**Kick-off: portable fusion splicer for ribbon fibre**

Contract crews who repair access networks join ribbon cable at cabinets, in vans and beside open trenches. They need a portable arc splicer that welds a whole 12-fibre ribbon at once and protects the joint on the same machine. We plan 1,200 a year.

**It must fit**
- Ribbon: 12 fibres at 0.25 mm pitch, 3.1 mm wide, 0.25 to 0.4 mm thick.
- The crews' cleavers, which leave 9 to 9.5 mm of bare glass.
- Shrink sleeves up to 60 mm long and 6 mm across.
- Our 13.5 V, 5 A adapter (5.5 x 2.1 mm barrel) and a USB micro-B lead.

**It must do**
- Feed the ends in steps of 1 micron or less, and show every fibre's sideways and height error before the weld.
- Proof-pull each joint with 1.96 to 2.25 N, as the network owners' rules fix.
- Shrink a sleeve within 60 s.
- Make 60 splices, sleeves included, in three hours on one charge. The battery must change without tools.
- Work in a 10 m/s wind, and never fire the arc while fingers can reach it.
- Let the crew change worn electrodes without tools, about every 2,000 splices.
- Give a screen angle adjustable over at least 75 degrees that stays put when keys are pressed.

**Limits**
- Stowed, without the strap: 180 mm deep, 160 mm wide, 175 mm high.
- 2 kg with battery.
- The carrying strap must stand a 100 N pull, shared by its two ends.

**Cost**
Factory cost should stay below 1,500 euros. We are a small optical instrument maker. Fitters assemble with hand tools, and we can't give each unit hours of optical alignment. Special tooling must pay for itself within three years at this volume.

## Design

**Twelve fibres, no aligning**

The glass sets the scale. Twelve fibres of 0.125 mm at 0.25 pitch are 2.875 mm wide, and an error of half a pitch, 0.125 mm, puts a fibre in its neighbour's groove. I could steer each fibre with its own actuator, but that means up to 24 fine drives and hours of adjustment. The cost aim and the fitters rule it out. I take fixed V-grooves in a bought, ground zirconia block, two sets of 12. The price is that the machine can only report an offset caused by dirt in a groove. It can't correct it.

Everything that places the ribbon then belongs on one stiff piece. A moulded chassis could easily lose 0.1 mm over its length, so I mill it from 6061 aluminium. The slots for the slide rails, the groove block's pocket and the holes for the electrode seats' pegs are all cut in one set-up. Slots and pocket are 0.15 over size, and the fitter pushes each part against one flank before tightening. The ribbon lies in a 3.15 mm slot in a holder, which drops onto two 2.5 mm pins on its stage. A hinged steel flap with a rubber pad, pulled down by three magnets, grips ribbons of any thickness in the range.

The left half of the chassis is the right half turned through 180 degrees, not mirrored. Stages, end plates, nuts, screws, pinions and electrode seats are therefore one part each, used twice.

**Layout inside 180 x 160 x 175**

The two holders span 97 mm along the ribbon and the oven body is 112 long. End to end they make 209, against a width of 160, so the oven lies parallel to the ribbon, across the rear of the deck. The monitor is 119 wide and 118 long. Standing on top it would take the height to about 270, so it hangs from the front top edge and swings out. The battery slides into the base from the left, under the control board.

The wind cover pivots at the front. Hinged at the rear and leaning 20 degrees past upright, its 96 mm length would hang some 30 mm over the oven. The cost of this choice is that the open cover stands on the monitor's side, and ribbon is loaded from the rear or the ends.

**Feeding and pulling with one spring**

A nut fixed to the stage would push and pull, but it has backlash and would need a force sensor for the proof pull. Instead a screw only pushes the stage toward the arc, against a coil spring. The spring takes out backlash. After the weld, once the cover is open, the screw backs off, and the spring pulls on the joint.

The rate is 70,000 x 0.35^4 / (8 x 4.65^3 x 20) = 0.065 N/mm. Compressed by 32.8 to 33.8 mm over the last millimetre of the stroke, it gives 2.14 to 2.21 N. Ten coils of 0.4 wire would give 1.96 to 2.19 N there and leave nothing for friction. At the start of the stroke the soft spring gives only 2.01 N, which leaves next to nothing either. The weld must therefore fall in that last millimetre.

Free, the spring is 47.3 mm long, 10 times the coil's mean diameter, and beyond about 5.3 it can buckle. So the steel pin that the screw presses on is 18 mm long and reaches 11.5 mm into the coils as their guide. The holder's face starts 12.5 mm from the arc and stops at 9.5. With 9 to 9.5 mm of bare glass, the ribbon's coating must stand 0.5 to 1 mm out of the holder.

The M3 x 0.5 stainless screw runs in a fixed brass nut. An 18-tooth pinion on a bought 50:1 stepper drives its 36-tooth wheel. One rotor turn moves the stage 0.5 x 18/36 / 50 = 0.005 mm, so five steps a turn already give 1 micron. The screw lies 16.5 mm beside the rail to clear the slide's carriage, and 17 below the fibres. In the proof pull that puts 2.2 x 16.5 = 36 N·mm of yaw, and about as much pitch, on the ball slide, whose carriage is 22.5 long.

**Seeing and welding**

Height and sideways errors need two views. Two cameras look up at 45 degrees, from front and rear. At that angle the pitch appears as 0.25 x cos 45 = 0.18 mm, so the fibres stay apart; at 60 degrees from vertical they would close up. Cameras in the cover would reach above 175 mm and lose their setting each time it opened. The cover carries two lamps, and two sprung pads that press the glass into its grooves with 0.5 N each.

The tungsten electrodes stand 4 mm apart, which leaves 0.56 mm each side of the glass. Each lies in a V seat of glass-filled PPS under a cap with a thumbscrew, and a button on its end sets the gap. Two reed switches, each with its own magnet in the cover, allow the arc only when the cover is shut, since a single one could stick shut. The control board reads both and blocks the arc when they disagree. The second also cuts the arc converter's supply by itself. It does so through a transistor on the board, as the converter's 25 / 7.4 = 3.4 A are too much for a small reed. The switches lie on opposite sides, so that one loose magnet can't hold both, and toward the rear, where the cover lifts most.

Against wind, the deck has a floor under the holders and a wall round the arc, which stands on a foam gasket. Foam closes the ribbon exits, and a bulkhead in the cover shuts off the hinge gap.

**The oven**

The sleeve lies in a cradle of 0.46 mm aluminium over a 20 W ceramic strip. The thin sheet is for speed: cradle and strip take about 410 J to reach 200 C, some 20 s at 20 W, before the sleeve takes its share. PC-ABS would soften here, so the oven body, lid and end clamps are glass-filled PPS. A fan below cools the sleeve.

**Housing and processes**

Base, shell, deck, cover and monitor are injection-moulded in flame-retardant PC-ABS, mostly 2.2 mm thick with 0.6 degrees of draft. A folded metal case would be cheaper to tool, but every hinge arm, screw post and magnet seat would become a separate bracket. Guard, rails and bumper are moulded EPDM. Flat parts such as badge, gasket, end plates and screen window are laser-cut and need no mould or die. Slides, motors, cameras, display, cells, arc converter, fan and torque hinges are bought.

**Order of assembly**

1. Connector, socket, arc converter and control board go into the base, then the shell.
2. Groove block, cameras, seats, slides and feeds go onto the chassis, each feed's pinion last. Each stage is tied to the chassis until its end plate is on, as the spring, 30.8 mm longer when free, would push the 22.5 mm carriage off its rail.
3. Deck board, oven, fan and chassis are screwed to the deck, then electrodes and holders are set.
4. Cover, monitor, rails and strap brackets follow.
5. Leads are plugged in, four long M4 screws close the body, and guard, strap and pack go on.
6. Arc, feed and pull are calibrated.

**Check against the brief**

The model that follows still lacks the fold-out feet called for below. They hold up its release.

- Size: met, about 161 x 141 x 155 mm, strap loops included.
- Mass: met by estimate, 1.7 kg with battery against 2, but without the feet.
- Ribbon and sleeves: met; the cradle is 62 long and 6.6 wide inside.
- Cleavers: met only with the coating standing 0.5 to 1 mm out of the holder.
- Adapter and USB: met, with matching sockets.
- Feed steps: met by calculation.
- Two-way view: met in layout; image quality to be tested. Each view meets the row over 2.75 x sin 45 = 1.9 mm of depth; whether the objective keeps all of that sharp has to be worked out.
- Proof pull: to be tested. The calculated 2.14 to 2.21 N lie inside the band before friction. Wire 0.01 mm too thick adds 12 %, more than the band allows, so springs are sorted by force, to within 0.04 N. That leaves 2.14 - 0.04 - 1.96 = 0.14 N for friction in the slides and on the pins, which has to be measured. On sloping ground the weight of stage and holder also changes the pull, so the slope allowed must be calculated. The pull waits until the cover is open, because its pads hold back some 0.5 x (1 + 1.41) x 0.2 = 0.24 N at a friction coefficient of 0.2, most of the band.
- Sleeve in 60 s: to be tested.
- 60 splices: to be tested. Three hours at about 8 W, 60 heats of 20 W for a minute and the arcs take about 48 Wh of the pack's 62.
- Battery and electrodes without tools: met, by two pinched latches and by thumbscrews. That electrodes last 2,000 splices is to be tested.
- Wind: to be tested. Only its weight holds the cover open; whether 10 m/s blows it shut needs a sum, and perhaps a catch.
- Arc interlock: met in layout, since one switch stuck shut leaves the other to stop the arc; the point where they let go is to be tested. The second magnet sits 79 mm from the pivot and the cover's rear edge 96. To stop the arc before a 12 mm finger fits under that edge, the switch must let go within 12 x 79 / 96 = 9.9 mm of the magnet's lift. It lies just over the right feed motor, whose magnets and steel can shift that point, so it has to be tested with the motor fitted, both at rest and running.
- Screen: met, 90 degrees. Two hinges hold 0.6 N·m. A monitor of at most 0.3 kg and a 3 N key press ask about 0.46. The 23 % left must cover the hinges' tolerance and wear, which their maker has to confirm.
- Strap: to be tested. At 50 N an end, the loop's wire sees about 190 MPa. Annealed 304 yields from about 205, so harder wire must be specified.
- Cost: not costed. Before release, factory cost must be set against 1,500 euros, and tooling against its savings over 3 x 1,200 = 3,600 units. Fixed grooves, parts shared by both sides and the spring as pull tester serve it.
- Fitting: not shown. Calibration has to be timed, and the battery lid is welded by ultrasound, which is no hand tool: the pack must come welded, or its joint change.

The main weak spot is the open cover: a push of about 4 N on it, or 5 N sideways, can tip the splicer. Feet that fold out to the front and both sides must widen the stand; their reach has to be worked out and proved by a push test, and they add some mass.

design.py (build123d, millimetres) builds the pieces and their assembly, and ends with product, the parts list, where each made piece names the folder of its shop programs. Its other words: bodies: what moves as one, the first standing still; joins: how the copies of a body hold; joints: a tree, each at 0 in the pose drawn; stops: copies that meet at the end of a range; couples: gears, screws, belts and cables; followers: pushed along until they touch; springs: their two ends; cables: drawn only; order: each copy with the way it comes from, and how far; show: about six seconds of the product at work; limbs: a latch, tab or flap that bends as part of its piece; yearly: how many are made in a year; spec: the ratings, loads, sizes and flows of such a product; tools: tool points with their payload. Part 1 of 3:

FILE: design.py
"""Ribbon fibre fusion splicer. The fibres run along x; the arc stands over the origin; the monitor hangs at -y."""
from functools import cache
from math import acos, cos, pi, radians, sin, sqrt, tan

from build123d import *


WALL, DRAFT = 2.2, 0.6
SIDES = (1, -1)
DOWEL_FIT = 0.02  # dowel holes in aluminium are reamed so much under size
SLOT_ROOM = 0.15  # rails and groove block are screwed down against one flank of their slots, and the other stands so far off
MAGNET_SEAT = 5.2  # for magnets of 5 across, glued in
PILOT = {2.2: 1.7, 2.9: 2.3}  # thread-forming screws

# Body: base, shell and deck, drawn together by four long screws
BODY_X, FRONT, REAR = 61.5, -65.5, 74
CORNER_X, CORNER_Y = 2, 17
FLOOR, SEAM, DECK_RIM, DECK = 5, 53.5, 107.5, 127
CEILING = DECK - WALL
COLUMNS = [(s * 37.5, y) for y in (FRONT + 7, REAR - 7) for s in SIDES]
WELL_TOP = SEAM - 3
PANEL_Y, PANEL_W, PANEL_Z, VENT_Z = (-22, 9.5, 41), 16, (64.5, 76), (85, 88)
GUARD_X, GUARD_INNER, GUARD_BAR, GUARD_SEAT, FEET_Y = 68, 58.5, 64, 64.3, (-10, 14)
GUARD_SCREWS = [(-53.5, 58.3), (35.5, 58.3)]
GUARD_SLEEVE = 2.5  # takes the screw's load, and lets it squeeze the rubber by 0.3
JACK_X, JACK_Z = -20, 40  # barrel socket 5.5 x 2.1
JACK_Y = REAR - 0.1

# Battery bay, control board and arc supply
BAY_Y, BAY_TOP, PACK_Z = (-48.3, 14.3), 28.3, 6.6
LEDGES_X, RAMP = [(-58, -49), (-22, -8), (20, 34)], (4, 1)  # each ledge begins with a ramp, so long and so high
PACK_X, PACK_Y, PACK_RIM, PACK_WALL = (-61.2, 47), (-47.8, 13.8), 26.8, 1.4
LATCH_Y, LATCH_W, LATCH_T, LATCH_Z, BARB, LATCH_BEND = -33, 22, 1.5, 12, 1.4, 6  # two arms; each bends so many degrees, at 1.6 % of strain
TERMINAL_W, TERMINAL_Z, TERMINAL_PITCH = 14, 17.8, 4
PLUG_X, PLUG_Y, PLUG_PITCH, PLUG_H, PLUG_PINS_Z = PACK_X[1] + 4.5, -2, 22, 8, (TERMINAL_Z + PACK_RIM) / 2
PLUG_SCREWS = [(PLUG_X, PLUG_Y + s * PLUG_PITCH / 2) for s in SIDES]
BOARD_T, BOARD_Z, BOARD_Y, BOARD_SIZE = 1.6, 40, 11, (-50, 50, -62, 46)
BOARD_HOLES = [(s * 45, y) for y in (-57, -25, 41) for s in SIDES]
BOARD_SCREWS = [(x, BOARD_Y + y) for x, y in BOARD_HOLES]
HEADERS = {"battery": (44, -3), "charge": (-34.5, 40), "arc": (-23, 26), "heater": (-5.5, 26), "fan": (9, 26), "cover": (18, 26), "right motor": (30, 26), "left motor": (-32, -20), "chassis": (44, 26), "arc lock": (39, 12),
           "deck": (-18, -20), "monitor": (-4, -20), "lamps": (18, -20), "right sensor": (34, -20), "left sensor": (-45, 12), "rear camera": (-32, -35), "front camera": (-32, -48), "display": (2, -58)}
HEADERS_ALONG_Y = ("battery", "left sensor")
SUPPLY_Y, SUPPLY_Z, SUPPLY_PITCH = 40, 15, 66
SUPPLY_SCREWS = [(s * SUPPLY_PITCH / 2, SUPPLY_Y) for s in SIDES]

# Deck
HINGE_Y, HINGE_Z, HINGE_R, ARM_X = -75, 118.7, 8.3, 41.2
HINGE_SCREWS, HINGE_SEAT, CABLE_D = [(-55.5, 111.7), (-64, HINGE_Z)], 65, 8
CABLE_Z, SLEEVE_BORE = DECK_RIM + CABLE_D / 2, 4.6  # the sleeve grips the monitor's leads, a bundle of 5
BRACKET_SCREWS, RAIL_PEGS = [(-10.5, 118), (10.5, 118)], [(26, 116), (54, 116)]
PAD_TOP, DECK_KEY_X, DECK_KEY_Y, DECK_KEY = 129.5, 48.5, -50.3, 10.6
DECK_BOARD_Z, DECK_BOARD_Y, DECK_BOARD_X, DECK_WIRES = 121, (-53.6, -36.8), 56.5, (-19, -48)
KEY_SKIRT, KEY_WEB, KEY_GAP = 16.2, 0.4, 0.3  # the gap lies between a key's plunger and its switch
DECK_BOARD_SCREWS = [(s * 53.5, -39.8) for s in SIDES]
WELL, WELL_WALL, WELL_FOOT = (11.8, 29.3), 1.5, 120.7  # half sizes of the well round the arc, whose wall stands on a gasket on the plinth
BAY_X, BAY_W, BAY_FLOOR, STAGE_WINDOW = 51, 18.6, (122.3, 124.1), (17.4, 41.1)  # a floor under the holders; the stages shut its windows from below
FIBRE_Z, EXIT_X, EXIT_W, EXIT_TOP = 131, (55, 59), 11, 134

# Wind cover
PIVOT_Y, PIVOT_Z, KNUCKLE_R, NECK_X, CHEEK, POST_X = -57.8, 134.8, 5, 22.4, 4, (22.8, 35)
BROW, CROWN, BADGE_T = 152.3, 155, 0.61
COVER_CEILING = 152
CROWN_PLAN = [(25.3, -43.2), (39.5, -18.8), (39.5, 15), (27.5, 27)]
BADGE_PLAN = [(21.8, -34.4), (31.3, -18.6), (31.3, 13.3), (25.2, 21.7)]
CATCHES, SWITCH_MAGNET = [(s * 22, 31.5) for s in SIDES], (-44, 25.5)  # magnets
CATCH_GAP = 0.8  # the cover's catches are sunk so deep, and a finger lifts it without lifting the splicer
REED = (SWITCH_MAGNET[0] - 5, SWITCH_MAGNET[1])  # the pole stands over one blade, since a reed is dead under its middle
LOCK_MAGNET, LOCK_REED = (39, 21), (39, 26)  # the second switch lies along y, over the right motor, and cuts the arc supply by itself
WIND_WALL_Y = PIVOT_Y + 3.5
BULKHEAD_Y, BULKHEAD_T, BULKHEAD_TOP, LEAD_SLOT, LEAD_SLOT_TOP = -45.5, 1.6, 148, 1.4, 138  # shuts the splice chamber off from the gap at the hinge
COVER_OPEN, PIVOT_RELIEF, PIVOT_BORE, BUTTRESSES_X = 110, 3.6, 3.2, (5.5, 11, 16.5)
CARRIER_Z, CARRIER_SCREWS = 142, [(s * 13, 0) for s in SIDES]
CARRIER_TOP = CARRIER_Z + WALL
PAD_X, PAD_D, PAD_LIFT, LAMP_D, LAMP_REACH = 4.5, 4, 0.8, 3.1, 14.7
PAD_SEAT = CARRIER_TOP + PAD_LIFT + 1

# Optical chassis and feed; the left half is the right one turned about z
CHASSIS_Z, BED, PLINTH_TOP, PLINTH_X, CHASSIS_X, CHASSIS_Y = 104, 110, 120, 13.5, 43, 31
CHASSIS_PLAN = [(22, -CHASSIS_Y), (22, -20), (CHASSIS_X, -20), (CHASSIS_X, 20), (22, 20), (22, CHASSIS_Y)]
CHASSIS_SCREWS = [(s * 18.2, t * 25.5) for s in SIDES for t in SIDES]
VIEW, LENS_D, LENS_SEAT, LENS_SEAT_D, LENS_LOCK = 45, 10, 31, 12.7, 26
LOCK_Y, LOCK_Z = LENS_LOCK * sin(radians(VIEW)), FIBRE_Z - LENS_LOCK * cos(radians(VIEW))
RAIL_Z, RAIL_W, RAIL_H, CARRIAGE_W = BED - 1, 7, 4.8, 17  # miniature ball slide, size 7
SLIDE_SCREWS, CARRIAGE_X, CARRIAGE_TOP = [(20.5, 0), (35.5, 0)], 31, RAIL_Z + 8
STAGE_SCREWS, STAGE_SCREW_Z = [(CARRIAGE_X + s * 4, t * 6) for s in SIDES for t in SIDES], CARRIAGE_TOP + 4
STROKE, BACK = 3, 0.5
STAGE_X, STAGE_Y, STAGE_TOP, STAGE_SEAT = (PLINTH_X + STROKE, 44.7), 10.5, 124.5, 122
TABLE = (19.6, 18, 0.5)  # the top of the stage, which rises through the deck
LUG_X, LUG_Y, LUG_Z = (27, 35), 21, 110.5
FEED_Y, FEED_Z, FEED_D, FEED_PITCH, SPRING_D, SPRING_SEAT, ANVIL_D, ANVIL_L = 16.5, 114, 3, 0.5, 5, 1.5, 3, 18  # the anvil runs on into the spring and guides it
MODULE, WHEEL_TEETH, PINION_TEETH, BACKLASH = 0.5, 36, 18, 0.05
MOTOR_Y = FEED_Y + MODULE * (WHEEL_TEETH + PINION_TEETH) / 2
MOTOR_SCREWS = [(MOTOR_Y, FEED_Z + s * 4.5) for s in SIDES]
PLATE_T, PLATE_SCREWS = 3.04, [(s * 7, (CHASSIS_Z + BED) / 2) for s in SIDES]
NOSE, THREAD_END, WHEEL_AT, WHEEL_W = 7.8, 15, 17, 3  # along the feed screw from its tip
NOSE_D, DOME_R, GUIDE_BORE = 2.35, 5, 2.381  # the screw's domed nose runs in the nut's bore, reamed 3/32 inch
NUT_X, NUT_D, NUT_SEAT, NUT_THREAD = (LUG_X[1] + BACK, 48.5), 6, 5, 9
PINION_X, PINION_W, PINION_BORE, SHAFT_FLAT = 48.5, 7, 3.04, 1
SENSOR, LEAD_HOLE, LEAD_D = (38, -17), (-9, 12), 4
GROOVES, GROOVE_PITCH, GROOVE_SCREW, GROOVE_BLOCK, GROOVE_Z, GROOVE_FOOT = 12, 0.25, (9.5, 0), (23, 6, 2.2), PLINTH_TOP - 1, 2.3
ARC_Z, ARC_GAP, ELECTRODE_D, BUTTON, BUTTON_Y = FIBRE_Z - 0.3, 4, 2, (5, 3), 24.5
SEAT_X, SEAT_Y, SEAT_FOOT, THUMB = 11.5, (14.6, 29), 2.5, (7.6, 19)
SEAT_SCREWS, SEAT_PEGS, PEG, PEG_HOLE = [(s * 8.3, 25.5) for s in SIDES], [(-8.3, 21.8), THUMB], (2, 2), (2.03, 2.8)
CAP_Z, CAP_T, CAP_HEEL = ARC_Z + ELECTRODE_D / 2, 3.2, 0.7
CONTACT_T, CONTACT_W, CONTACT_X, CONTACT_SCREW = 0.3, 4, (-11, 1.2), (-8.5, THUMB[1])
CONTACT_Z = ARC_Z - ELECTRODE_D / 2 - CONTACT_T + 0.25  # the electrode bends the leaf down by 0.25, with 2.5 N

# Ribbon holder, for 12 fibres at 0.25 (3.1 x 0.3)
HOLDER_X, HOLDER_L, HOLDER_W, HOLDER_H, HOLDER_RIDGE = 30.5, 36, 17, FIBRE_Z - STAGE_TOP, 8.3
GUIDE_D, GUIDE_FIT, GUIDE_PITCH, RIBBON_W, RIBBON_T = 2.5, 0.02, 15, 3.15, 0.3
GRIP, SEATING = (14, 3, 1), 2.15  # two magnets, sunk so deep, hold the holder down on its stage
FLAP_T, FLAP_L, FLAP_CURL, FLAP_Y = 0.76, 27, 1.15, 4.7
FLAP_Z = HOLDER_H - RIBBON_T + GRIP[2]  # the shut pad lies on the empty slot's floor, and grips ribbons of 0.25 to 0.4
FLAP_AXIS = FLAP_Z - FLAP_CURL
KNUCKLE_SLOT, KNUCKLE_FLOOR = (14.5, 2.5, 7.2), 3.7
HOLDER_MAGNETS, HOLDER_MAGNET_H = [(x, -5) for x in (-9, 0, 9)], 3

# Sleeve oven
OVEN_Y, OVEN_Z, OVEN_TOP, OVEN_X, OVEN_FRONT, OVEN_REAR = 53, 128.5, 142.5, 56, 43, 60.5
OVEN_PIVOT_Y, OVEN_PIVOT_Z, EARS_X = 65.5, 141, (43.6, 54.4)
LID_X, LID_TOP, CLAMP_X, CLAMP_TOP, CLAMP_REAR, CLAMP_OPEN = 39.2, 147.5, (39.6, 62), 148.5, 67, 106
OVEN_PIN, EAR_BORE, KNUCKLE_BORE = (2.5, 28), 2.53, 2.8  # plain pins, bonded in the ears
PANE, PANE_T = (69, 10.5), 1.5
CRADLE_T, CRADLE_L, CRADLE_W, CRADLE_H, CRADLE_Z, CRADLE_PITCH = 0.46, 62, 7.5, 7, 134.5, 70  # for sleeves to 6 x 60
HEATER = (56, 4, 1.2)
CRADLE_SCREWS, RIBBON_Z = [(s * CRADLE_PITCH / 2, OVEN_Y) for s in SIDES], 137.5
OVEN_SCREWS = [(s * 43.5, 47) for s in SIDES]
OVEN_MAGNET, GRIP_X = (52, 47), 48
HEATER_HOLE = (20, OVEN_Y)  # leads pass the deck before their contacts are pushed into the plugs
FAN, FAN_T, FAN_Z = 25, 7, CEILING - 3
FAN_SCREWS = [(s * 10, OVEN_Y + s * 10) for s in SIDES]

# Monitor, about its hinge: y runs up the screen, z out of it
TILT = 27
SCREEN_X, SHOULDER, CHIN, FACE, BACK_Z, BARREL_X = 59.5, -9.3, -109.5, HINGE_R, -5, 40.6
GLASS, PICTURE, GLASS_T = (39, -106.3, -12.5), (31.3, -102.5, -19), 2
GLASS_Z, DISPLAY, DISPLAY_Y = FACE + 0.1 - GLASS_T, (70, 91, 3.5), (PICTURE[1] + PICTURE[2]) / 2
DISPLAY_TOP = GLASS_Z - 1.3
KEY_X, KEY_PITCH, KEY_SIZE, KEY_TOP = 50.3, 17.2, (10.6, 9.2), 10
KEY_MID = -58.7
KEYS_Y = [k * KEY_PITCH for k in range(-2, 3)]
STRIP_HOLES = [(0, s * 1.5 * KEY_PITCH) for s in SIDES]
STRIP_W, STRIP_Y, STRIP_WIRES, SWITCH_H = 13.4, (-42.5, 46.5), 43.9, 2.5  # PTS810 switches
MONITOR_SCREWS = [(s * KEY_X, KEY_MID + y) for s in SIDES for _, y in STRIP_HOLES] + [(s * 35, -7.5) for s in SIDES]
BLADE, PORT_X, PORT_Y, PORT_L = (6, 3), 1 - SCREEN_X, -45, 18
BUMPER_X, BUMPER_TOP, BUMPER_Z = 62.7, -63, (-7, 10.3)

# Strap
BRACKET_T, BRACKET_CURL, CURL_Z = 1.21, 1.25, 111.5
CURL_X = BODY_X + BRACKET_T + BRACKET_CURL
LOOP_WIRE, LOOP_W, LOOP_R, LOOP_DROP, LOOP_SWING = 2, 17, 3, 13, 25
HOOK_DROP, HOOK_LEAN, HOOK_TURN, STRAP_W, STRAP_T = 38, 19, 43, 20, 1.4


# Sketches and features

def outline(points, r=0):
    with BuildSketch() as sketch:
        Polygon(*points, align=None)
        if r:
            fillet(sketch.vertices(), r)
    return sketch.sketch


def rect(x0, x1, y0, y1, r=0):
    return outline([(x0, y0), (x1, y0), (x1, y1), (x0, y1)], r)


def plate(w, h, r=0, at=(0, 0)):
    return rect(at[0] - w / 2, at[0] + w / 2, at[1] - h / 2, at[1] + h / 2, r)


def discs(d, centres=((0, 0),)):
    with BuildSketch() as sketch:
        with Locations(*centres):
            Circle(d / 2)
    return sketch.sketch


def whole(half):
    """An outline from its right half."""
    return [*half, *((-x, y) for x, y in reversed(half))]


def twin(sketch):
    """A sketch with its mirror image."""
    with BuildSketch() as both:
        add(sketch)
        mirror(about=Plane.YZ)
    return both.sketch


def prism(sketch, start, end, draft=0, axis="z"):
    """The sketch drawn out along an axis, narrowing by the draft. Along x it is in (y, z), along y in (x, z)."""
    plane, way = {"x": (Plane.YZ, 1), "y": (Plane.XZ, -1), "z": (Plane.XY, 1)}[axis]
    rise = (0, 0, abs(end - start))
    solids = [Solid.extrude_taper(f, rise, draft) if draft else Solid.extrude(f, rise) for f in sketch.faces()]
    return Part([plane.offset(way * start).location * (s if way * (end - start) > 0 else s.mirror(Plane.XY)) for s in solids])


def boss(*sizes, **how):
    add(prism(*sizes, **how))


def cut(*sizes, **how):
    add(prism(*sizes, **how), mode=Mode.SUBTRACT)


def keep(*sizes, **how):
    add(prism(*sizes, **how), mode=Mode.INTERSECT)


def turned(profile):
    """A solid of revolution about z from its (r, z) outline."""
    return Solid.revolve((Plane.XZ * outline(profile)).face(), 360, Axis.Z)


def facing(point, way):
    return Plane(point, z_dir=way).location


def drilled(d, depth, point, way):
    """A blind hole with the drill's point."""
    tip = d / 2 / tan(radians(59))
    add(facing(point, way) * turned([(0, 0), (d / 2, 0), (d / 2, depth), (0, depth + tip)]), mode=Mode.SUBTRACT)


def cored(d, places, mouth, seat, floor):
    """The straight seat of an insert or a magnet, and the drafted core behind it."""
    cut(discs(d, places), mouth, seat)
    cut(discs(d - 0.2, places), seat, floor, DRAFT)


def opposite(points):
    return [*points, *((-x, -y) for x, y in points)]


def body_plan(inset=0):
    x, front, rear = BODY_X - inset, FRONT + inset, REAR - inset
    return outline(whole([(x - CORNER_X, front), (x, FRONT + CORNER_Y), (x, REAR - CORNER_Y), (x - CORNER_X, rear)]), max(2.5 - inset, 0.8))


def column_plan(d):
    """Screw columns, each tied to the wall beside it."""
    with BuildSketch() as sketch:
        add(discs(d, COLUMNS))
        for x, y in COLUMNS:
            add(plate(d, 5.7, at=(x, y + (2.85 if y > 0 else -2.85))))
    return sketch.sketch


def tongues(inset, play=0):
    return twin(rect(BODY_X - inset - 3 * play, BODY_X - inset + 1 + play, -45 - play, 28 + play))


# Body

def ledge_windows():
    return [rect(x0, x1, y + s * 1.4 - 2, y + s * 1.4 + 2) for x0, x1 in LEDGES_X for y, s in zip(BAY_Y, SIDES)]


def ledge_rooms():
    """The room over each ledge and its ramp, up through the bay's roof."""
    run, rise = RAMP
    sides = [outline([(x0, PACK_Z - rise), (x0 + run, PACK_Z), (x1, PACK_Z), (x1, 40), (x0, 40)]) for x0, x1 in LEDGES_X for _ in SIDES]
    return [prism(window, BAY_TOP + WALL, FLOOR, DRAFT) & prism(side, -60, 30, axis="y") for window, side in zip(ledge_windows(), sides)]


def make_base():
    roof = BAY_TOP + WALL
    with BuildPart() as base:
        boss(body_plan(), SEAM, FLOOR, DRAFT)
        cut(body_plan(WALL), SEAM, FLOOR + WALL, DRAFT)
        boss(tongues(WALL), SEAM, SEAM + 1.5)
        boss(rect(-60, 60, BAY_Y[0] - WALL, BAY_Y[1] + WALL), FLOOR, roof, DRAFT)  # battery bay
        cut(rect(-65, BODY_X - 2.7, *BAY_Y), FLOOR, BAY_TOP, DRAFT)
        for window in ledge_windows():  # ledges that carry the pack
            boss(window, roof, FLOOR, DRAFT)
        add(ledge_rooms(), mode=Mode.SUBTRACT)
        cut(plate(10, LATCH_W + 1, at=(BODY_X, LATCH_Y)), FLOOR, PACK_RIM + 0.5, DRAFT)  # the latches catch here, and a finger pushes the pack out
        boss(discs(12.6, COLUMNS), FLOOR, SEAM, DRAFT)  # screw wells
        cut(discs(8.6, COLUMNS), FLOOR, WELL_TOP, DRAFT)
        cut(discs(4.5, COLUMNS), WELL_TOP, SEAM)
        boss(discs(9, BOARD_SCREWS[4:]), FLOOR, roof, DRAFT)  # hollow posts behind the bay
        cut(discs(5.4, BOARD_SCREWS[4:]), FLOOR, BAY_TOP, DRAFT)
        for places, foot, top in ((BOARD_SCREWS, roof, BOARD_Z), (SUPPLY_SCREWS, FLOOR + WALL, SUPPLY_Z)):
            boss(discs(6.2, places), foot, top, DRAFT)
            cut(discs(PILOT[2.9], places), top, foot - 0.6)
        boss(discs(4.4, PLUG_SCREWS), roof, roof + 4, DRAFT)
        cut(discs(PILOT[2.2], PLUG_SCREWS), BAY_TOP, roof + 4)
        cut(plate(3, 12, 1, (PLUG_X + 1, PLUG_Y)), BAY_TOP, roof)  # battery leads
        cut(discs(8.2, [(JACK_X, JACK_Z)]), REAR + 1, REAR - 4, axis="y")
    return base.part


def shell_side(s):
    """What is sunk into a side: insert holes, three shallow panels and a vent over each."""
    row = lambda heights, r: Sketch([rect(y - PANEL_W / 2, y + PANEL_W / 2, *heights, r).face() for y in PANEL_Y])
    return [prism(sketch, s * (BODY_X + 2), s * x, axis="x") for sketch, x in ((discs(4, GUARD_SCREWS), 56), (row(PANEL_Z, 2), BODY_X - 0.9), (row(VENT_Z, 1.2), 58))]


def shell_front():
    return prism(rect(-47.5, 47.5, PANEL_Z[0], 100, 2), FRONT - 2, FRONT + 0.9, axis="y")


def make_shell():
    with BuildPart() as shell:
        boss(body_plan(), SEAM, DECK_RIM, DRAFT)
        cut(body_plan(WALL), SEAM, DECK_RIM, DRAFT)
        boss(column_plan(9.4), DECK_RIM, SEAM, DRAFT)
        cut(discs(5.6, COLUMNS), SEAM, DECK_RIM, DRAFT)
        for y, _ in GUARD_SCREWS:
            boss(twin(plate(3.4, 9, at=(BODY_X - 3.3, y))), DECK_RIM, SEAM, DRAFT)  # pads for the inserts
        cut(tongues(WALL, 0.1), SEAM, SEAM + 1.7)
        boss(tongues(WALL + 0.55), DECK_RIM, DECK_RIM + 1.5)
        add([feature for s in SIDES for feature in shell_side(s)] + [shell_front()], mode=Mode.SUBTRACT)
    return shell.part


def deck_plan():
    x = BODY_X + 1
    return outline([(-x, HINGE_Y - 10), (-ARM_X, HINGE_Y - 10), (-ARM_X, FRONT - 0.3), (ARM_X, FRONT - 0.3), (ARM_X, HINGE_Y - 10), (x, HINGE_Y - 10), (x, REAR), (-x, REAR)])

def well_plan(more=0):
    return plate(2 * (WELL[0] + more), 2 * (WELL[1] + more), 1 + more)


def holder_bays():
    return prism(plate(2 * BAY_X + 0.1, BAY_W + 0.1, 1), DECK, BAY_FLOOR[1], DRAFT)


GASKET = (1.6, 1)  # foam, squeezed by 30 %


def make_gasket():
    with BuildPart() as gasket:
        boss(well_plan(GASKET[0]), 0, GASKET[1])
        cut(well_plan(), 0, GASKET[1])
    return gasket.part

def make_deck():
    with BuildPart() as deck:
        boss(deck_plan(), HINGE_Z, DECK, DRAFT)
        boss(deck_plan(), HINGE_Z, DECK_RIM, DRAFT)
        with BuildSketch(mode=Mode.PRIVATE) as side:  # the arms end in half rounds
            add(rect(FRONT - 0.3, REAR + 1, DECK_RIM, DECK))
            add(rect(HINGE_Y, FRONT, HINGE_Z - HINGE_R, DECK))
            add(discs(2 * HINGE_R, [(HINGE_Y, HINGE_Z)]))
        keep(side.sketch, -BODY_X, BODY_X, axis="x")
        cut(body_plan(WALL + 0.55), DECK_RIM, CEILING, DRAFT)
        cut(tongues(WALL + 0.55, 0.1), DECK_RIM, DECK_RIM + 1.7)
        # top: key pads, apron, oven plinth, cover posts, wind wall, fibre exits
        boss(twin(outline([(35.5, -65), (61, -65), (61, -33), (59, -30.5), (48.5, -30.5), (35.5, -43.5)])), DECK, PAD_TOP, 30)
        boss(rect(-37, 37, FRONT, -55), DECK, DECK + 1, 10)
        boss(rect(-60.5, 60.5, OVEN_FRONT - 2.5, REAR - 1.5, 3), DECK, OVEN_Z, 20)
        boss(twin(rect(*POST_X, PIVOT_Y - 5.2, PIVOT_Y + 5.2)), DECK, PIVOT_Z + 5.2, DRAFT)
        fillet(deck.edges().group_by(Axis.Z)[-1].filter_by(Axis.X), 4.9)
        cut(twin(rect(POST_X[0] + WALL, POST_X[1] - 3, PIVOT_Y - 3, PIVOT_Y + 3)), CEILING, PIVOT_Z - 1.2 - WALL, DRAFT)
        boss(twin(rect(2.2, 17.5, WIND_WALL_Y - 1, WIND_WALL_Y + 1)), DECK, PIVOT_Z - 3, DRAFT)  # the lamps' flat lead fills the gap
        for x in BUTTRESSES_X:  # the open cover leans on the wind wall
            boss(twin(rect(x - 0.9, x + 0.9, WIND_WALL_Y, WIND_WALL_Y + 4.7)), DECK, PIVOT_Z - 3, DRAFT)
        boss(twin(rect(*EXIT_X, 0.9 - EXIT_W / 2, EXIT_W / 2 - 0.9, 1)), DECK, FIBRE_Z, 3)
        # underside
        boss(column_plan(9.4), CEILING, DECK_RIM, DRAFT)
        cored(5, COLUMNS, DECK_RIM, DECK_RIM + 4, CEILING)
        boss(discs(7.2, CHASSIS_SCREWS), CEILING, BED, DRAFT)
        cored(4, CHASSIS_SCREWS, BED, BED + 4, CEILING)
        for y0, y1 in ((-64.5, -51.5), (-14.5, -6.5), (6.5, 14.5)):
            boss(twin(rect(BODY_X - 4.3, BODY_X - 2, y0, y1)), CEILING, DECK_RIM + 1.7 * (y0 > -45), DRAFT)
        boss(discs(4.4, DECK_BOARD_SCREWS), CEILING, DECK_BOARD_Z + BOARD_T)
        cut(discs(PILOT[2.2], DECK_BOARD_SCREWS), DECK_BOARD_Z, PAD_TOP - 1.2)
        boss(discs(FAN, [(0, OVEN_Y)]), CEILING, FAN_Z)
        boss(discs(4.6, FAN_SCREWS), CEILING, FAN_Z)
        cut(discs(FAN - 3, [(0, OVEN_Y)]), FAN_Z, CEILING)
        cut(discs(PILOT[2.2], FAN_SCREWS), FAN_Z, OVEN_Z)
        boss(discs(8, CATCHES), CEILING, CEILING - 1.5)
        cut(discs(MAGNET_SEAT, CATCHES), DECK, DECK - 2)
        boss(plate(16.6, 5.6, at=REED), CEILING, CEILING - 2)  # the reed switch's cradle
        cut(plate(14.2, 3.2, at=REED), CEILING, CEILING - 2)
        boss(plate(5.6, 16.6, at=LOCK_REED), CEILING, CEILING - 2)
        cut(plate(3.2, 14.2, at=LOCK_REED), CEILING, CEILING - 2)
        boss(plate(2 * BAY_X + 3.6, BAY_W + 3.6, 2.8), CEILING, BAY_FLOOR[0])
        boss(well_plan(WELL_WALL), CEILING, WELL_FOOT, DRAFT)
        # openings
        add(holder_bays(), mode=Mode.SUBTRACT)
        cut(twin(rect(*STAGE_WINDOW, -BAY_W / 2, BAY_W / 2, 0.5)), *BAY_FLOOR)
        cut(well_plan(0.05), WELL_FOOT, DECK, DRAFT)
        cut(plate(19, 10, 2, (0, OVEN_Y)), CEILING, OVEN_Z, DRAFT)
        cut(discs(3.2, OVEN_SCREWS), CEILING, OVEN_Z)
        cut(discs(5, [HEATER_HOLE]), CEILING, OVEN_Z)
        cut(plate(4.2, 1.8, 0.5, (0, WIND_WALL_Y)), CEILING, OVEN_Z)
        cut(twin(Pos(DECK_KEY_X, DECK_KEY_Y) * skirt_plan(0.15)), CEILING, PAD_TOP - WALL)
        cut(twin(Pos(DECK_KEY_X, DECK_KEY_Y) * deck_key_plan(0.3)), CEILING, PAD_TOP)
        notch = outline(whole([(CABLE_D / 2 + 0.15, DECK_RIM - 5), (CABLE_D / 2, DECK_RIM + CABLE_D)]), CABLE_D / 2 - 0.1)
        cut(notch, FRONT - 1, FRONT + 4, axis="y")  # the monitor's leads are laid into it in their sleeve
        add([feature for s in SIDES for feature in deck_side(s) + [pivot_hole(s, 4)]], mode=Mode.SUBTRACT)
    return deck.part


def deck_side(s):
    """What is sunk into a side: the hinge's pocket and bore, the recess on its arm, and holes for inserts and pegs."""
    with BuildSketch() as pocket:
        add(discs(12, [(HINGE_Y, HINGE_Z)]))
        add(rect(HINGE_Y, HINGE_Y + 7.3, HINGE_Z - 6, HINGE_Z + 6))
    with BuildSketch() as recess:
        add(rect(HINGE_Y - 8, HINGE_Y + 5, HINGE_Z + 5, DECK + 1))
        add(offset(pocket.sketch, 1, mode=Mode.PRIVATE), mode=Mode.SUBTRACT)
    sunk = [(pocket.sketch, ARM_X + WALL, DRAFT), (discs(7.4, [(HINGE_Y, HINGE_Z)]), ARM_X - 1, 0), (recess.sketch, 54.5, 0),
            (discs(4, HINGE_SCREWS + BRACKET_SCREWS + RAIL_PEGS), 56, 0)]
    return [prism(sketch, s * BODY_X, s * x, draft, axis="x") for sketch, x, draft in sunk]


def pivot_hole(s, d):
    return facing((s * POST_X[1], PIVOT_Y, PIVOT_Z), (s, 0, 0)) * turned([(0, 0), (3.6, 0), (2.05, -1.55), (2.05, -PIVOT_RELIEF), (d / 2, -PIVOT_RELIEF), (d / 2, -13), (0, -13)])


def deck_key_plan(play=0):
    a = DECK_KEY / 2 + play
    return outline([(-a, -a), (a, -a), (a, a), (4 - a, a), (-a, a - 4)], 1)


def skirt_plan(play=0):
    return plate(KEY_SKIRT + 2 * play, KEY_SKIRT + 2 * play, 6 + play)


def make_deck_key():
    web = PAD_TOP - WALL - DECK_BOARD_Z - BOARD_T
    with BuildPart() as key:
        boss(skirt_plan(), 0, web)
        cut(skirt_plan(-0.8), 0, web - KEY_WEB)
        boss(deck_key_plan(), web, web + WALL + 1.3)
        fillet(key.edges().group_by(Axis.Z)[-1], 0.6)
        boss(discs(3), web, SWITCH_H + KEY_GAP)
    return key.part


def guard_core():
    """The room that the body takes in the lower guard."""
    return prism(body_plan(-0.15), FLOOR, GUARD_BAR + 10)


def make_guard():
    front, rear, inner = FRONT - 2, REAR + 2, GUARD_INNER
    frame = outline([(front, 0), (rear, 0), (rear, GUARD_BAR), (FRONT + 8, GUARD_BAR), (front, GUARD_BAR - 6)], 1.5)
    pack_door = rect(-57.5, 15, FLOOR, SEAM, 1)
    with BuildPart() as guard:
        for s in SIDES:
            boss(frame, s * inner, s * GUARD_X, axis="x")
        keep(outline(whole([(GUARD_X - 4.5, front), (GUARD_X, front + 8), (GUARD_X, rear - 6), (GUARD_X - 4, rear)]), 3), 0, GUARD_BAR)
        boss(twin(rect(46, inner, front, rear)), 0, FLOOR)
        gap = [(40, FEET_Y[0]), (GUARD_X - 5, FEET_Y[0]), (GUARD_X + 1, FEET_Y[0] - 7), (80, FEET_Y[0] - 7), (80, FEET_Y[1] + 7), (GUARD_X + 1, FEET_Y[1] + 7), (GUARD_X - 5, FEET_Y[1]), (40, FEET_Y[1])]
        cut(twin(outline(gap, 4)), 0, FLOOR)  # leaves four feet
        for y0, y1 in ((front + 0.5, FRONT + 2), (REAR - 2, rear - 0.5)):  # strips across
            boss(rect(-inner, inner, y0, y1), 2.2, 9)
        add(guard_core(), mode=Mode.SUBTRACT)
        for s in SIDES:
            far = s * (GUARD_X + 1)
            cut(pack_door, far, s * inner, axis="x")
            cut(rect(20, 69, 35, SEAM, 1.5), far, s * inner, axis="x")
            cut(rect(20, 69, FLOOR, 30.5, 1.5), far, s * inner, axis="x")
            cut(rect(13, 68, FLOOR, SEAM), far, s * 64, axis="x")  # the middle bars stand back
            cut(rect(-55.5, 68, SEAM + 2, GUARD_BAR - 4, 1), far, s * (GUARD_X - 1.2), axis="x")
            cut(rect(-64.5, -59.5, FLOOR, SEAM + 1, 1), far, s * 63.2, axis="x")
            cut(outline([(s * 62.5, GUARD_BAR), (far, GUARD_BAR), (far, GUARD_BAR - 2.5)]), front, rear, axis="y")
            cut(discs(6.4, GUARD_SCREWS), far, s * GUARD_SEAT, axis="x")
            cut(discs(4, GUARD_SCREWS), far, s * inner, axis="x")
    return guard.part


def hinge_plate(play=0):
    with BuildSketch() as sketch:
        add(discs(13 + 2 * play, [(HINGE_Y, HINGE_Z)]))
        add(discs(8 + 2 * play, HINGE_SCREWS))
        make_hull()
    return sketch.sketch


def make_rail():
    nose, rear = HINGE_Y - 9.3, REAR + 1.6
    with BuildPart() as rail:
        edge = outline([(rear, DECK - 1.5), (50, DECK), (nose, DECK + 0.3), (nose, 112.5), (-59, 102.5), (37, 100), (44, 108), (rear, 108)], 1.5)
        boss(edge, BODY_X, GUARD_X, axis="x")
        with BuildSketch(mode=Mode.PRIVATE) as tip:
            add(rect(HINGE_Y, REAR + 3, 90, 130))
            add(discs(18.4, [(HINGE_Y, HINGE_Z - 0.3)]))
        keep(tip.sketch, BODY_X, GUARD_X, axis="x")
        boss(rect(REAR + 0.1, rear, 109.5, DECK - 3), BODY_X - 4, BODY_X, axis="x")  # round the rear corner
        keep(outline([(50, nose - 1), (GUARD_X - 1.5, nose - 1), (GUARD_X, nose + 5), (GUARD_X, REAR - 5), (GUARD_X - 4.5, rear), (50, rear)], 3), 90, 130)
        cut(outline([(BODY_X + 2, DECK + 0.5), (GUARD_X + 1, DECK + 0.5), (GUARD_X + 1, DECK - 3.5)]), HINGE_Y + 5, REAR + 3, axis="y")
        for pocket in ([(65, 121.5), (20, 121.5), (20, 108), (12, 108), (12, 103), (36, 102.5), (43, 110.5), (65, 110.5)],
                       [(-20, 121.5), (-69, 122.5), (-77, 124.5), (-81.5, 119), (-78, 112.5), (-58.5, 104.7), (-12, 103.5), (-12, 108), (-20, 108)]):
            cut(outline(pocket, 1), GUARD_X + 1, GUARD_X - 1.5, axis="x")
        cut(outline(whole([(9.5, 95), (9.5, 110.5), (17, 110.5), (17, 130)]), 1), GUARD_X + 1, BODY_X + 1.2, axis="x")  # round the strap bracket
        cut(outline(whole([(6.5, 108), (6.5, 113.5), (15.3, 113.5), (15.3, 122.5)]), 0.5), GUARD_X, BODY_X, axis="x")
        cut(hinge_plate(0.2), BODY_X, BODY_X + 1.5, axis="x")
        cut(discs(5.1, HINGE_SCREWS), BODY_X, GUARD_X, axis="x")
        cut(discs(7.4, HINGE_SCREWS), HINGE_SEAT, GUARD_X, axis="x")
        for y, z in RAIL_PEGS:  # barbed behind the deck's wall
            add(facing((BODY_X, y, z), (-1, 0, 0)) * turned([(0, 0), (2, 0), (2, 3), (2.5, 3), (1.6, 4.6), (0, 4.6)]))
    return rail.part


# Battery pack

def pack_plan(inset=0):
    return rect(PACK_X[0] + inset, PACK_X[1] - inset, PACK_Y[0] + inset, PACK_Y[1] - inset, max(2.2 - inset, 0.5))


def terminal_notch():
    return prism(plate(6, TERMINAL_W + 0.3, at=(PACK_X[1], PLUG_Y)), PACK_RIM, TERMINAL_Z, DRAFT)


def push_pad(inset=0):
    """Between the latches: it limits their bending, and a finger on it drives the pack 15 out of the far side."""
    return rect(PACK_X[1] - 1 + inset * 0.8, BODY_X - 1 - inset, LATCH_Y - 7.2 + inset, LATCH_Y + 7.2 - inset)


def make_pack_tray():
    root, catch, face, back = PACK_X[1] - 1, BODY_X - 0.1, LATCH_W / 2, LATCH_W / 2 - LATCH_T
    arm = [(root, back), (catch, back), (catch + 5, back - 0.5), (catch + 5, face - 1.1), (catch + 0.6, face + BARB), (catch, face + BARB), (catch, face), (root, face)]
    with BuildPart() as tray:
        boss(pack_plan(), PACK_RIM, PACK_Z, DRAFT)
        cut(outline([(PACK_X[1] - 2.2, PACK_Z), (PACK_X[1], PACK_Z), (PACK_X[1], PACK_Z + 1.1)]), -60, 30, axis="y")  # lead-in
        for s in SIDES:
            boss(outline([(x, LATCH_Y + s * y) for x, y in arm][::s]), PACK_RIM, LATCH_Z, DRAFT)
        boss(push_pad(), PACK_RIM, LATCH_Z, DRAFT)
        cut(push_pad(PACK_WALL), PACK_RIM, LATCH_Z + 1.2, DRAFT)
        cut(pack_plan(PACK_WALL), PACK_RIM, PACK_Z + 1.2, DRAFT)
        add(terminal_notch(), mode=Mode.SUBTRACT)
    return tray.part


def make_pack_lid():
    with BuildPart() as lid:
        boss(pack_plan(), PACK_RIM, PACK_RIM + 1.2)
        boss(pack_plan(PACK_WALL + 0.1), PACK_RIM, PACK_RIM - 0.6)
        cut(pack_plan(PACK_WALL + 1.1), PACK_RIM, PACK_RIM - 0.6)  # room for the cells to swell
        cut(plate(8, TERMINAL_W + 3, at=(PACK_X[1], PLUG_Y)), PACK_RIM, PACK_RIM - 0.6)
    return lid.part


# Wind cover

SLOPES = [((57.5, -17.5, DECK), (1, -1, 0.22)), ((57.5, 20, DECK), (1, 1, 0.22)), ((0, -52.4, DECK), (0, -1, 0.03)), ((0, 38, DECK), (0, 1, 0.15))]
DOME = [*SLOPES, ((40.5, 0, BROW), (9.5, 0, 5)), ((40.5, -19, BROW), (25, -14.5, 29)), ((40.5, 15.3, BROW), (1, 1, 1.15)),
        ((0, -44, BROW), (0, -8, 7)), ((0, 28, BROW), (0, 9, 7.5))]
WINGS = [*SLOPES, ((58.3, 0, DECK), (1, 0, 0.14)), ((55, 0, 138), (3.7, 0, 2.3)), ((55, 0, 138), (4.3, 0, 10))]
BUMP = [((0, -54, 144.8), (0, -2.7, 4.8)), ((0, -54, 144.8), (0, -1, 5)), ((0, -59, 142), (0, -2.7, 0.7)), ((8, -56, 143.5), (1, -0.3, 0.45)), ((0, -45, 0), (0, 1, 0.02))]


def faceted(facets, bottom, top, inset, r=2):
    """The solid behind facets (point, outward normal) and their mirror images, with rounded edges unless it is a room."""
    r = 0 if inset else r
    solid = Solid.make_box(200, 200, top - bottom + 2, Plane((-100, -100, bottom - 1)))
    for (x, y, z), (a, b, c) in facets:
        for s in SIDES[:1 + bool(a)]:
            solid = solid.split(Plane((s * x, y, z), z_dir=(s * a, b, c)).offset(-inset - r), Keep.BOTTOM)
    return (solid.offset_3d(None, r) if r else solid) & Solid.make_box(200, 200, top - inset - bottom, Plane((-100, -100, bottom)))


def neck(inset, half):
    """The cover's front, from the dome down round the pivot."""
    with BuildSketch() as side:
        add(discs(2 * (KNUCKLE_R - inset), [(PIVOT_Y, PIVOT_Z)]))
        add(outline([(-51.5, 144.3 - 1.25 * inset), (-48, 144.3 - 1.25 * inset), (-48, DECK), (-52.3, DECK), (PIVOT_Y - 1, PIVOT_Z - 2)]))
        make_hull()
    return prism(side.sketch, -half, half, axis="x") & prism(plate(2 * half, 60, at=(0, PIVOT_Y)), DECK, CROWN, DRAFT)


def bump(inset):
    return faceted(BUMP, 138.5 - inset, BROW, inset, 0.6)


def cover_body(inset):
    return faceted(DOME, DECK, BROW, inset) + faceted(WINGS, DECK, 144, inset) + neck(inset, NECK_X - inset * CHEEK / WALL) + bump(inset)


def make_cover():
    with BuildPart() as cover:
        add(cover_body(0))
        add(prism(plate(22.6, 9, 1, (0, -56.5)), PIVOT_Z, BROW) - neck(0.5, NECK_X) - bump(0) - faceted(DOME, DECK, BROW, 0), mode=Mode.SUBTRACT)  # groove round the bump
        boss(outline(whole(CROWN_PLAN), 3), BROW, CROWN, 45)
        boss(rect(-16.5, 16.5, 25, 35.5, 2), BROW - 1.3, BROW + 1.2)  # finger lip
        add(cover_body(WALL), mode=Mode.SUBTRACT)
        cut(outline(whole(BADGE_PLAN), 1), BROW - WALL, COVER_CEILING)
        cut(badge_plan(0.15), CROWN - BADGE_T, CROWN)
        cut(rect(CHEEK - NECK_X, NECK_X - CHEEK, PIVOT_Y - 8, -49), DECK, PIVOT_Z - 1, DRAFT)  # the edge that is left is the stop
        cut(twin(rect(50, 62, -EXIT_W / 2, EXIT_W / 2)), DECK, EXIT_TOP, DRAFT)
        cut(discs(PIVOT_BORE, [(PIVOT_Y, PIVOT_Z)]), -NECK_X, NECK_X, axis="x")
        # inside
        add(prism(plate(60, BULKHEAD_T, at=(0, BULKHEAD_Y)), BULKHEAD_TOP, DECK, DRAFT) & faceted(DOME, DECK, BROW, 1))
        cut(plate(LEAD_SLOT, 2 * BULKHEAD_T, at=(0, BULKHEAD_Y)), DECK, LEAD_SLOT_TOP, DRAFT)  # the lamps' leads are pushed up into it
        for places, room, top, sunk in ((CATCHES, DOME, 141, CATCH_GAP), ([SWITCH_MAGNET], WINGS, 139, 0), ([LOCK_MAGNET], DOME, 141, 0)):
            add(prism(discs(8.2, places), CROWN, DECK, DRAFT) & faceted(room, DECK, BROW, 1))
            cut(discs(MAGNET_SEAT, places), DECK, DECK + sunk + 2)
            cut(discs(4.2, places), DECK, top, DRAFT)
        for x in BUTTRESSES_X[:2]:  # ribs behind the stop
            add(prism(twin(rect(x - 0.8, x + 0.8, PIVOT_Y - 8, PIVOT_Y + 1)), 144, PIVOT_Z - 1, DRAFT) & neck(1, NECK_X))
        boss(discs(4.8, CARRIER_SCREWS), COVER_CEILING, CARRIER_TOP, DRAFT)
        cut(discs(PILOT[2.2], CARRIER_SCREWS), CARRIER_TOP, CARRIER_TOP + 5.5)
        boss(discs(2.6, opposite([(PAD_X, 0)])), COVER_CEILING, COVER_CEILING - 2)
    return cover.part


def badge_plan(play=0):
    with BuildSketch() as sketch:
        add(outline(whole(BADGE_PLAN), 1))
        if play:
            offset(amount=play)
    return sketch.sketch


def make_badge():
    with BuildPart() as badge:
        boss(badge_plan(), 0, BADGE_T)
    return badge.part


PIVOT_SCREW = [(0, 0), (3.4, 0), (3.4, -0.2), (2, -1.6), (2, -11.7), (1.5, -12.2), (1.5, -16.4), (1.2, -16.7), (0, -16.7)]
PIVOT_SLOT = (0.8, 0.9)


def make_pivot_screw():
    with BuildPart() as screw:
        add(turned(PIVOT_SCREW))  # M4
        cut(plate(8, PIVOT_SLOT[0]), 0, -PIVOT_SLOT[1])
    return screw.part


def lamp_place(s):
    way = Vector(0, s * sin(radians(VIEW)), cos(radians(VIEW)))
    return Vector(0, 0, FIBRE_Z) + way * LAMP_REACH, -way


def carrier_roof(inset):
    """Half of the carrier's section, so far under its top: flat in the middle, square to the lamp outside."""
    reach = (LAMP_REACH - inset) / cos(radians(VIEW))
    tip = 13 - inset * sin(radians(VIEW))
    return [(tip, FIBRE_Z + reach - tip), (FIBRE_Z + reach - CARRIER_TOP + inset, CARRIER_TOP - inset)]


def make_carrier():
    with BuildPart() as carrier:
        boss(outline(whole(carrier_roof(0)) + whole(carrier_roof(WALL))[::-1]), -4, 4, axis="x")
        boss(plate(33, 10, 3), CARRIER_Z, CARRIER_TOP)
        boss(discs(PAD_D + 3, opposite([(PAD_X, 0)])), CARRIER_Z, CARRIER_Z - 6, DRAFT)
        cut(discs(PAD_D + 0.2, opposite([(PAD_X, 0)])), CARRIER_Z - 6, CARRIER_TOP)
        cut(discs(2.4, CARRIER_SCREWS), CARRIER_Z, CARRIER_TOP)
        for s in SIDES:
            drilled(LAMP_D, 3, *lamp_place(s))
    return carrier.part


EXIT_SEAL = (8, EXIT_W - 0.2, 4)  # foam, squeezed by 25 %, and by 33 % on a ribbon


def make_pad(length, width, thickness):
    with BuildPart() as pad:
        boss(plate(length, width, 0.5), 0, thickness)
    return pad.part


# Optical chassis, feed and electrodes

def lens_place(s, reach):
    way = Vector(0, s * sin(radians(VIEW)), -cos(radians(VIEW)))
    return Vector(0, 0, FIBRE_Z) + way * reach, way

# (diameter, tapped depth, places) from the top of the plinth
PLINTH_TAPS = [(2, 6, opposite([GROOVE_SCREW])), (2.5, 6.5, opposite(SEAT_SCREWS))]
BED_HOLES = CHASSIS_SCREWS + opposite(SLIDE_SCREWS)


def chassis_plan():
    return outline(whole(CHASSIS_PLAN), 3.5)

def rail_slot():
    return rect(PLINTH_X + 0.3, CHASSIS_X + 6, -RAIL_W / 2 - SLOT_ROOM, RAIL_W / 2, 2.1)


def groove_pocket():
    return plate(GROOVE_BLOCK[0] + 0.2, GROOVE_BLOCK[1] + SLOT_ROOM, 2.1, (0, -SLOT_ROOM / 2))


def make_chassis():
    with BuildPart() as chassis:
        boss(chassis_plan(), CHASSIS_Z, BED)
        boss(plate(2 * PLINTH_X, 2 * CHASSIS_Y), BED, PLINTH_TOP)
        for half in HALVES:  # rails, groove block and electrode seats are all located from one set-up
            cut(half * rail_slot(), BED, RAIL_Z)
        cut(groove_pocket(), PLINTH_TOP, GROOVE_Z)
        for x, y in opposite(SEAT_PEGS):
            drilled(*PEG_HOLE, (x, y, PLINTH_TOP), (0, 0, -1))
        for d, places in ((3.4, BED_HOLES), (2, opposite([SENSOR])), (LEAD_D, opposite([LEAD_HOLE]))):
            cut(discs(d, places), CHASSIS_Z, PLINTH_TOP)
        for d, depth, places in PLINTH_TAPS:
            cut(discs(d, places), PLINTH_TOP, PLINTH_TOP - depth)
        for s in SIDES:
            add(facing(*lens_place(s, 0)) * turned([(0, 5), (LENS_D / 2, 5), (LENS_D / 2, LENS_SEAT), (LENS_SEAT_D / 2, LENS_SEAT), (LENS_SEAT_D / 2, 50), (0, 50)]), mode=Mode.SUBTRACT)
            cut(discs(3, [(s * LOCK_Y, LOCK_Z)]), -s * PLINTH_X, 0, axis="x")
            drilled(SPRING_D + 0.2, SPRING_SEAT, (s * PLINTH_X, s * FEED_Y, FEED_Z), (-s, 0, 0))
            cut(discs(2.5, PLATE_SCREWS), s * CHASSIS_X, s * (CHASSIS_X - 6.5), axis="x")
    return chassis.part


def stage_plan():
    (x0, x1), (a, b) = STAGE_X, LUG_X
    with BuildSketch() as sketch:
        add(outline([(x0, -STAGE_Y), (x1, -STAGE_Y), (x1, STAGE_Y), (b, STAGE_Y), (b, LUG_Y), (a, LUG_Y), (a, STAGE_Y), (x0, STAGE_Y)]))
        fillet([v for v in sketch.vertices() if v.Y == STAGE_Y and v.X in LUG_X], 3.3)
    return sketch.sketch


GUIDE_PINS = [(HOLDER_X + s * GUIDE_PITCH / 2, 0) for s in SIDES]


def make_stage():
    with BuildPart() as stage:
        boss(stage_plan(), LUG_Z, STAGE_SEAT)
        boss(plate(*TABLE, (HOLDER_X, 0)), STAGE_SEAT, STAGE_TOP)
        cut(rect(0, 50, -20, CARRIAGE_W / 2), LUG_Z, CARRIAGE_TOP)  # the shoulder bears on the carriage's datum side
        cut(discs(2.4, STAGE_SCREWS), CARRIAGE_TOP, STAGE_TOP)
        cut(discs(4.2, STAGE_SCREWS), STAGE_SCREW_Z, STAGE_TOP)
        cut(discs(GUIDE_D - DOWEL_FIT, GUIDE_PINS), CARRIAGE_TOP, STAGE_TOP)
        cut(discs(MAGNET_SEAT, [(HOLDER_X, 0)]), STAGE_TOP, STAGE_TOP - SEATING)
        drilled(SPRING_D + 0.2, SPRING_SEAT, (LUG_X[0], FEED_Y, FEED_Z), (1, 0, 0))
        cut(discs(ANVIL_D - DOWEL_FIT, [(FEED_Y, FEED_Z)]), *LUG_X, axis="x")
    return stage.part


def end_plate_plan():
    low, top, lane = CHASSIS_Z - 1, FEED_Z + 7.5, STAGE_Y + 0.7  # the stage passes over its step
    return outline([(-11, low), (MOTOR_Y + 7, low), (MOTOR_Y + 7, top), (lane, top), (lane, BED), (-11, BED)], 1)


END_PLATE_HOLES = [(2.9, PLATE_SCREWS), (1.8, MOTOR_SCREWS), (4.1, [(MOTOR_Y, FEED_Z)])]


def make_end_plate():
    with BuildPart() as end:
        boss(end_plate_plan(), 0, PLATE_T)
        for d, places in END_PLATE_HOLES + [(NUT_SEAT, [(FEED_Y, FEED_Z)])]:
            cut(discs(d, places), 0, PLATE_T)
    return end.part


NUT_L, NUT_SPIGOT, NUT_DRILLED = NUT_X[1] - NUT_X[0], NUT_X[1] - CHASSIS_X, NUT_THREAD + 0.8
FEED_NUT = [(NUT_SEAT / 2 - 0.3, 0), (NUT_SEAT / 2 + 0.015, 0.6), (NUT_SEAT / 2 + 0.015, NUT_SPIGOT), (NUT_D / 2, NUT_SPIGOT), (NUT_D / 2, NUT_L)]


def make_feed_nut():
    with BuildPart() as nut:  # z from its outer end; the stage's spring draws its shoulder onto the end plate
        add(turned([(0, 0), *FEED_NUT, (0, NUT_L)]))
        cut(discs(GUIDE_BORE), 0, NUT_L)
        drilled(FEED_D - FEED_PITCH, NUT_DRILLED, (0, 0, 0), (0, 0, 1))
        cut(discs(FEED_D), 0, NUT_THREAD)  # M3
    return nut.part


def gear_plan(teeth):
    """Involute teeth of 20 degrees, the first on +x."""
    pitch = MODULE * teeth / 2
    base, root, tip = pitch * cos(radians(20)), pitch - 1.25 * MODULE, pitch + MODULE
    involute = lambda r: tan(a := acos(min(base / r, 1))) - a
    half = lambda r: (pi * MODULE / 2 - BACKLASH) / (2 * pitch) + involute(pitch) - involute(r)
    point = lambda r, k, s: (r * cos(a := 2 * pi * k / teeth + s * half(r)), r * sin(a))
    radii = (root, pitch - 0.6 * MODULE, pitch, pitch + MODULE / 2, tip)
    with BuildSketch() as sketch:
        with BuildLine():
            for k in range(teeth):
                Spline(*(point(r, k, -1) for r in radii))
                RadiusArc(point(tip, k, -1), point(tip, k, 1), -tip)
                Spline(*(point(r, k, 1) for r in radii[::-1]))
                RadiusArc(point(root, k, 1), point(root, k + 1, -1), -root)
        make_face()
    return sketch.sketch


DOME_H = DOME_R - sqrt(DOME_R ** 2 - (NOSE_D / 2) ** 2)
FEED_SCREW = [(0, DOME_H), (NOSE_D / 2, DOME_H), (NOSE_D / 2, NOSE), (FEED_D / 2, NOSE + 0.4), (FEED_D / 2, THREAD_END), (1.15, THREAD_END), (1.15, WHEEL_AT), (0, WHEEL_AT)]


def make_feed_screw():
    with BuildPart() as screw:
        add(turned(FEED_SCREW))  # M3
        with BuildSketch(Plane.XZ):
            with BuildLine():
                RadiusArc((0, 0), FEED_SCREW[1], -DOME_R)
                Polyline((0, 0), *FEED_SCREW[:2])
            make_face()
        revolve(axis=Axis.Z)
        boss(gear_plan(WHEEL_TEETH), WHEEL_AT, WHEEL_AT + WHEEL_W)
    return screw.part


def pinion_bore():
    """It slides onto the shaft's flat, and is bonded there."""
    with BuildSketch() as sketch:
        Circle(PINION_BORE / 2)
        add(rect(SHAFT_FLAT + 0.02, 2, -2, 2), mode=Mode.SUBTRACT)
    return sketch.sketch


def make_pinion():
    with BuildPart() as pinion:
        boss(gear_plan(PINION_TEETH), 0, PINION_W)
        cut(pinion_bore(), 0, PINION_W)
    return pinion.part


def make_electrode_seat():
    top, apex, y = CAP_Z - CAP_HEEL, ARC_Z - ELECTRODE_D / sqrt(2), THUMB[1]
    with BuildPart() as seat:
        boss(rect(-SEAT_X, SEAT_X, *SEAT_Y, 1), PLINTH_TOP, PLINTH_TOP + SEAT_FOOT, DRAFT)
        boss(discs(PEG[0], SEAT_PEGS), PLINTH_TOP, PLINTH_TOP - PEG[1])
        boss(rect(-2.3, 2.3, *SEAT_Y), PLINTH_TOP, top, DRAFT)
        boss(discs(7.6, [THUMB]), PLINTH_TOP, top, DRAFT)
        boss(rect(CONTACT_X[0], CONTACT_SCREW[0] + 2.2, y - 2.3, y + 2.8), PLINTH_TOP, CONTACT_Z, DRAFT)
        boss(rect(-SEAT_X, -4.5, y + 2.2, y + 3.7), PLINTH_TOP, CAP_Z + 1, DRAFT)  # barrier between the contact and the seat screw
        cut(outline([(0, apex), (3, apex + 3), (-3, apex + 3)]), SEAT_Y[0] - 1, BUTTON_Y + 1, axis="y")  # V of 90 degrees
        cut(rect(-3, 3, y - 2.3, y + 2.3), top, CONTACT_Z - 0.9)  # the contact lies between two saddles
        cut(rect(-3, 3, BUTTON_Y - 0.03, BUTTON_Y + BUTTON[1] + 0.12), top, ARC_Z - BUTTON[0] / 2 - 0.2, DRAFT)  # the button sets the gap
        cored(4, [THUMB], top, top - 4, top - 6.5)  # blind, so that no spark finds the chassis
        cut(discs(PILOT[2.2], [CONTACT_SCREW]), CONTACT_Z, CONTACT_Z - 5.5)
        cut(discs(2.9, SEAT_SCREWS), PLINTH_TOP, top)
    return seat.part


def make_electrode_cap():
    front, rear = SEAT_Y[0] - 2, BUTTON_Y - 1
    with BuildPart() as cap:
        boss(rect(-3.7, SEAT_X, front, rear, 0.5), 0, CAP_T, DRAFT)
        boss(plate(1.2, 3, at=(THUMB[0] + 2.8, THUMB[1])), 0, -CAP_HEEL)  # it rocks on this heel onto the electrode
        boss(rect(2.55, 3.55, front + 0.5, rear - 0.5), 0, -4, DRAFT)  # keeps it from turning, and the spark from the screw
        cut(discs(3.4, [THUMB]), 0, CAP_T)
    return cap.part
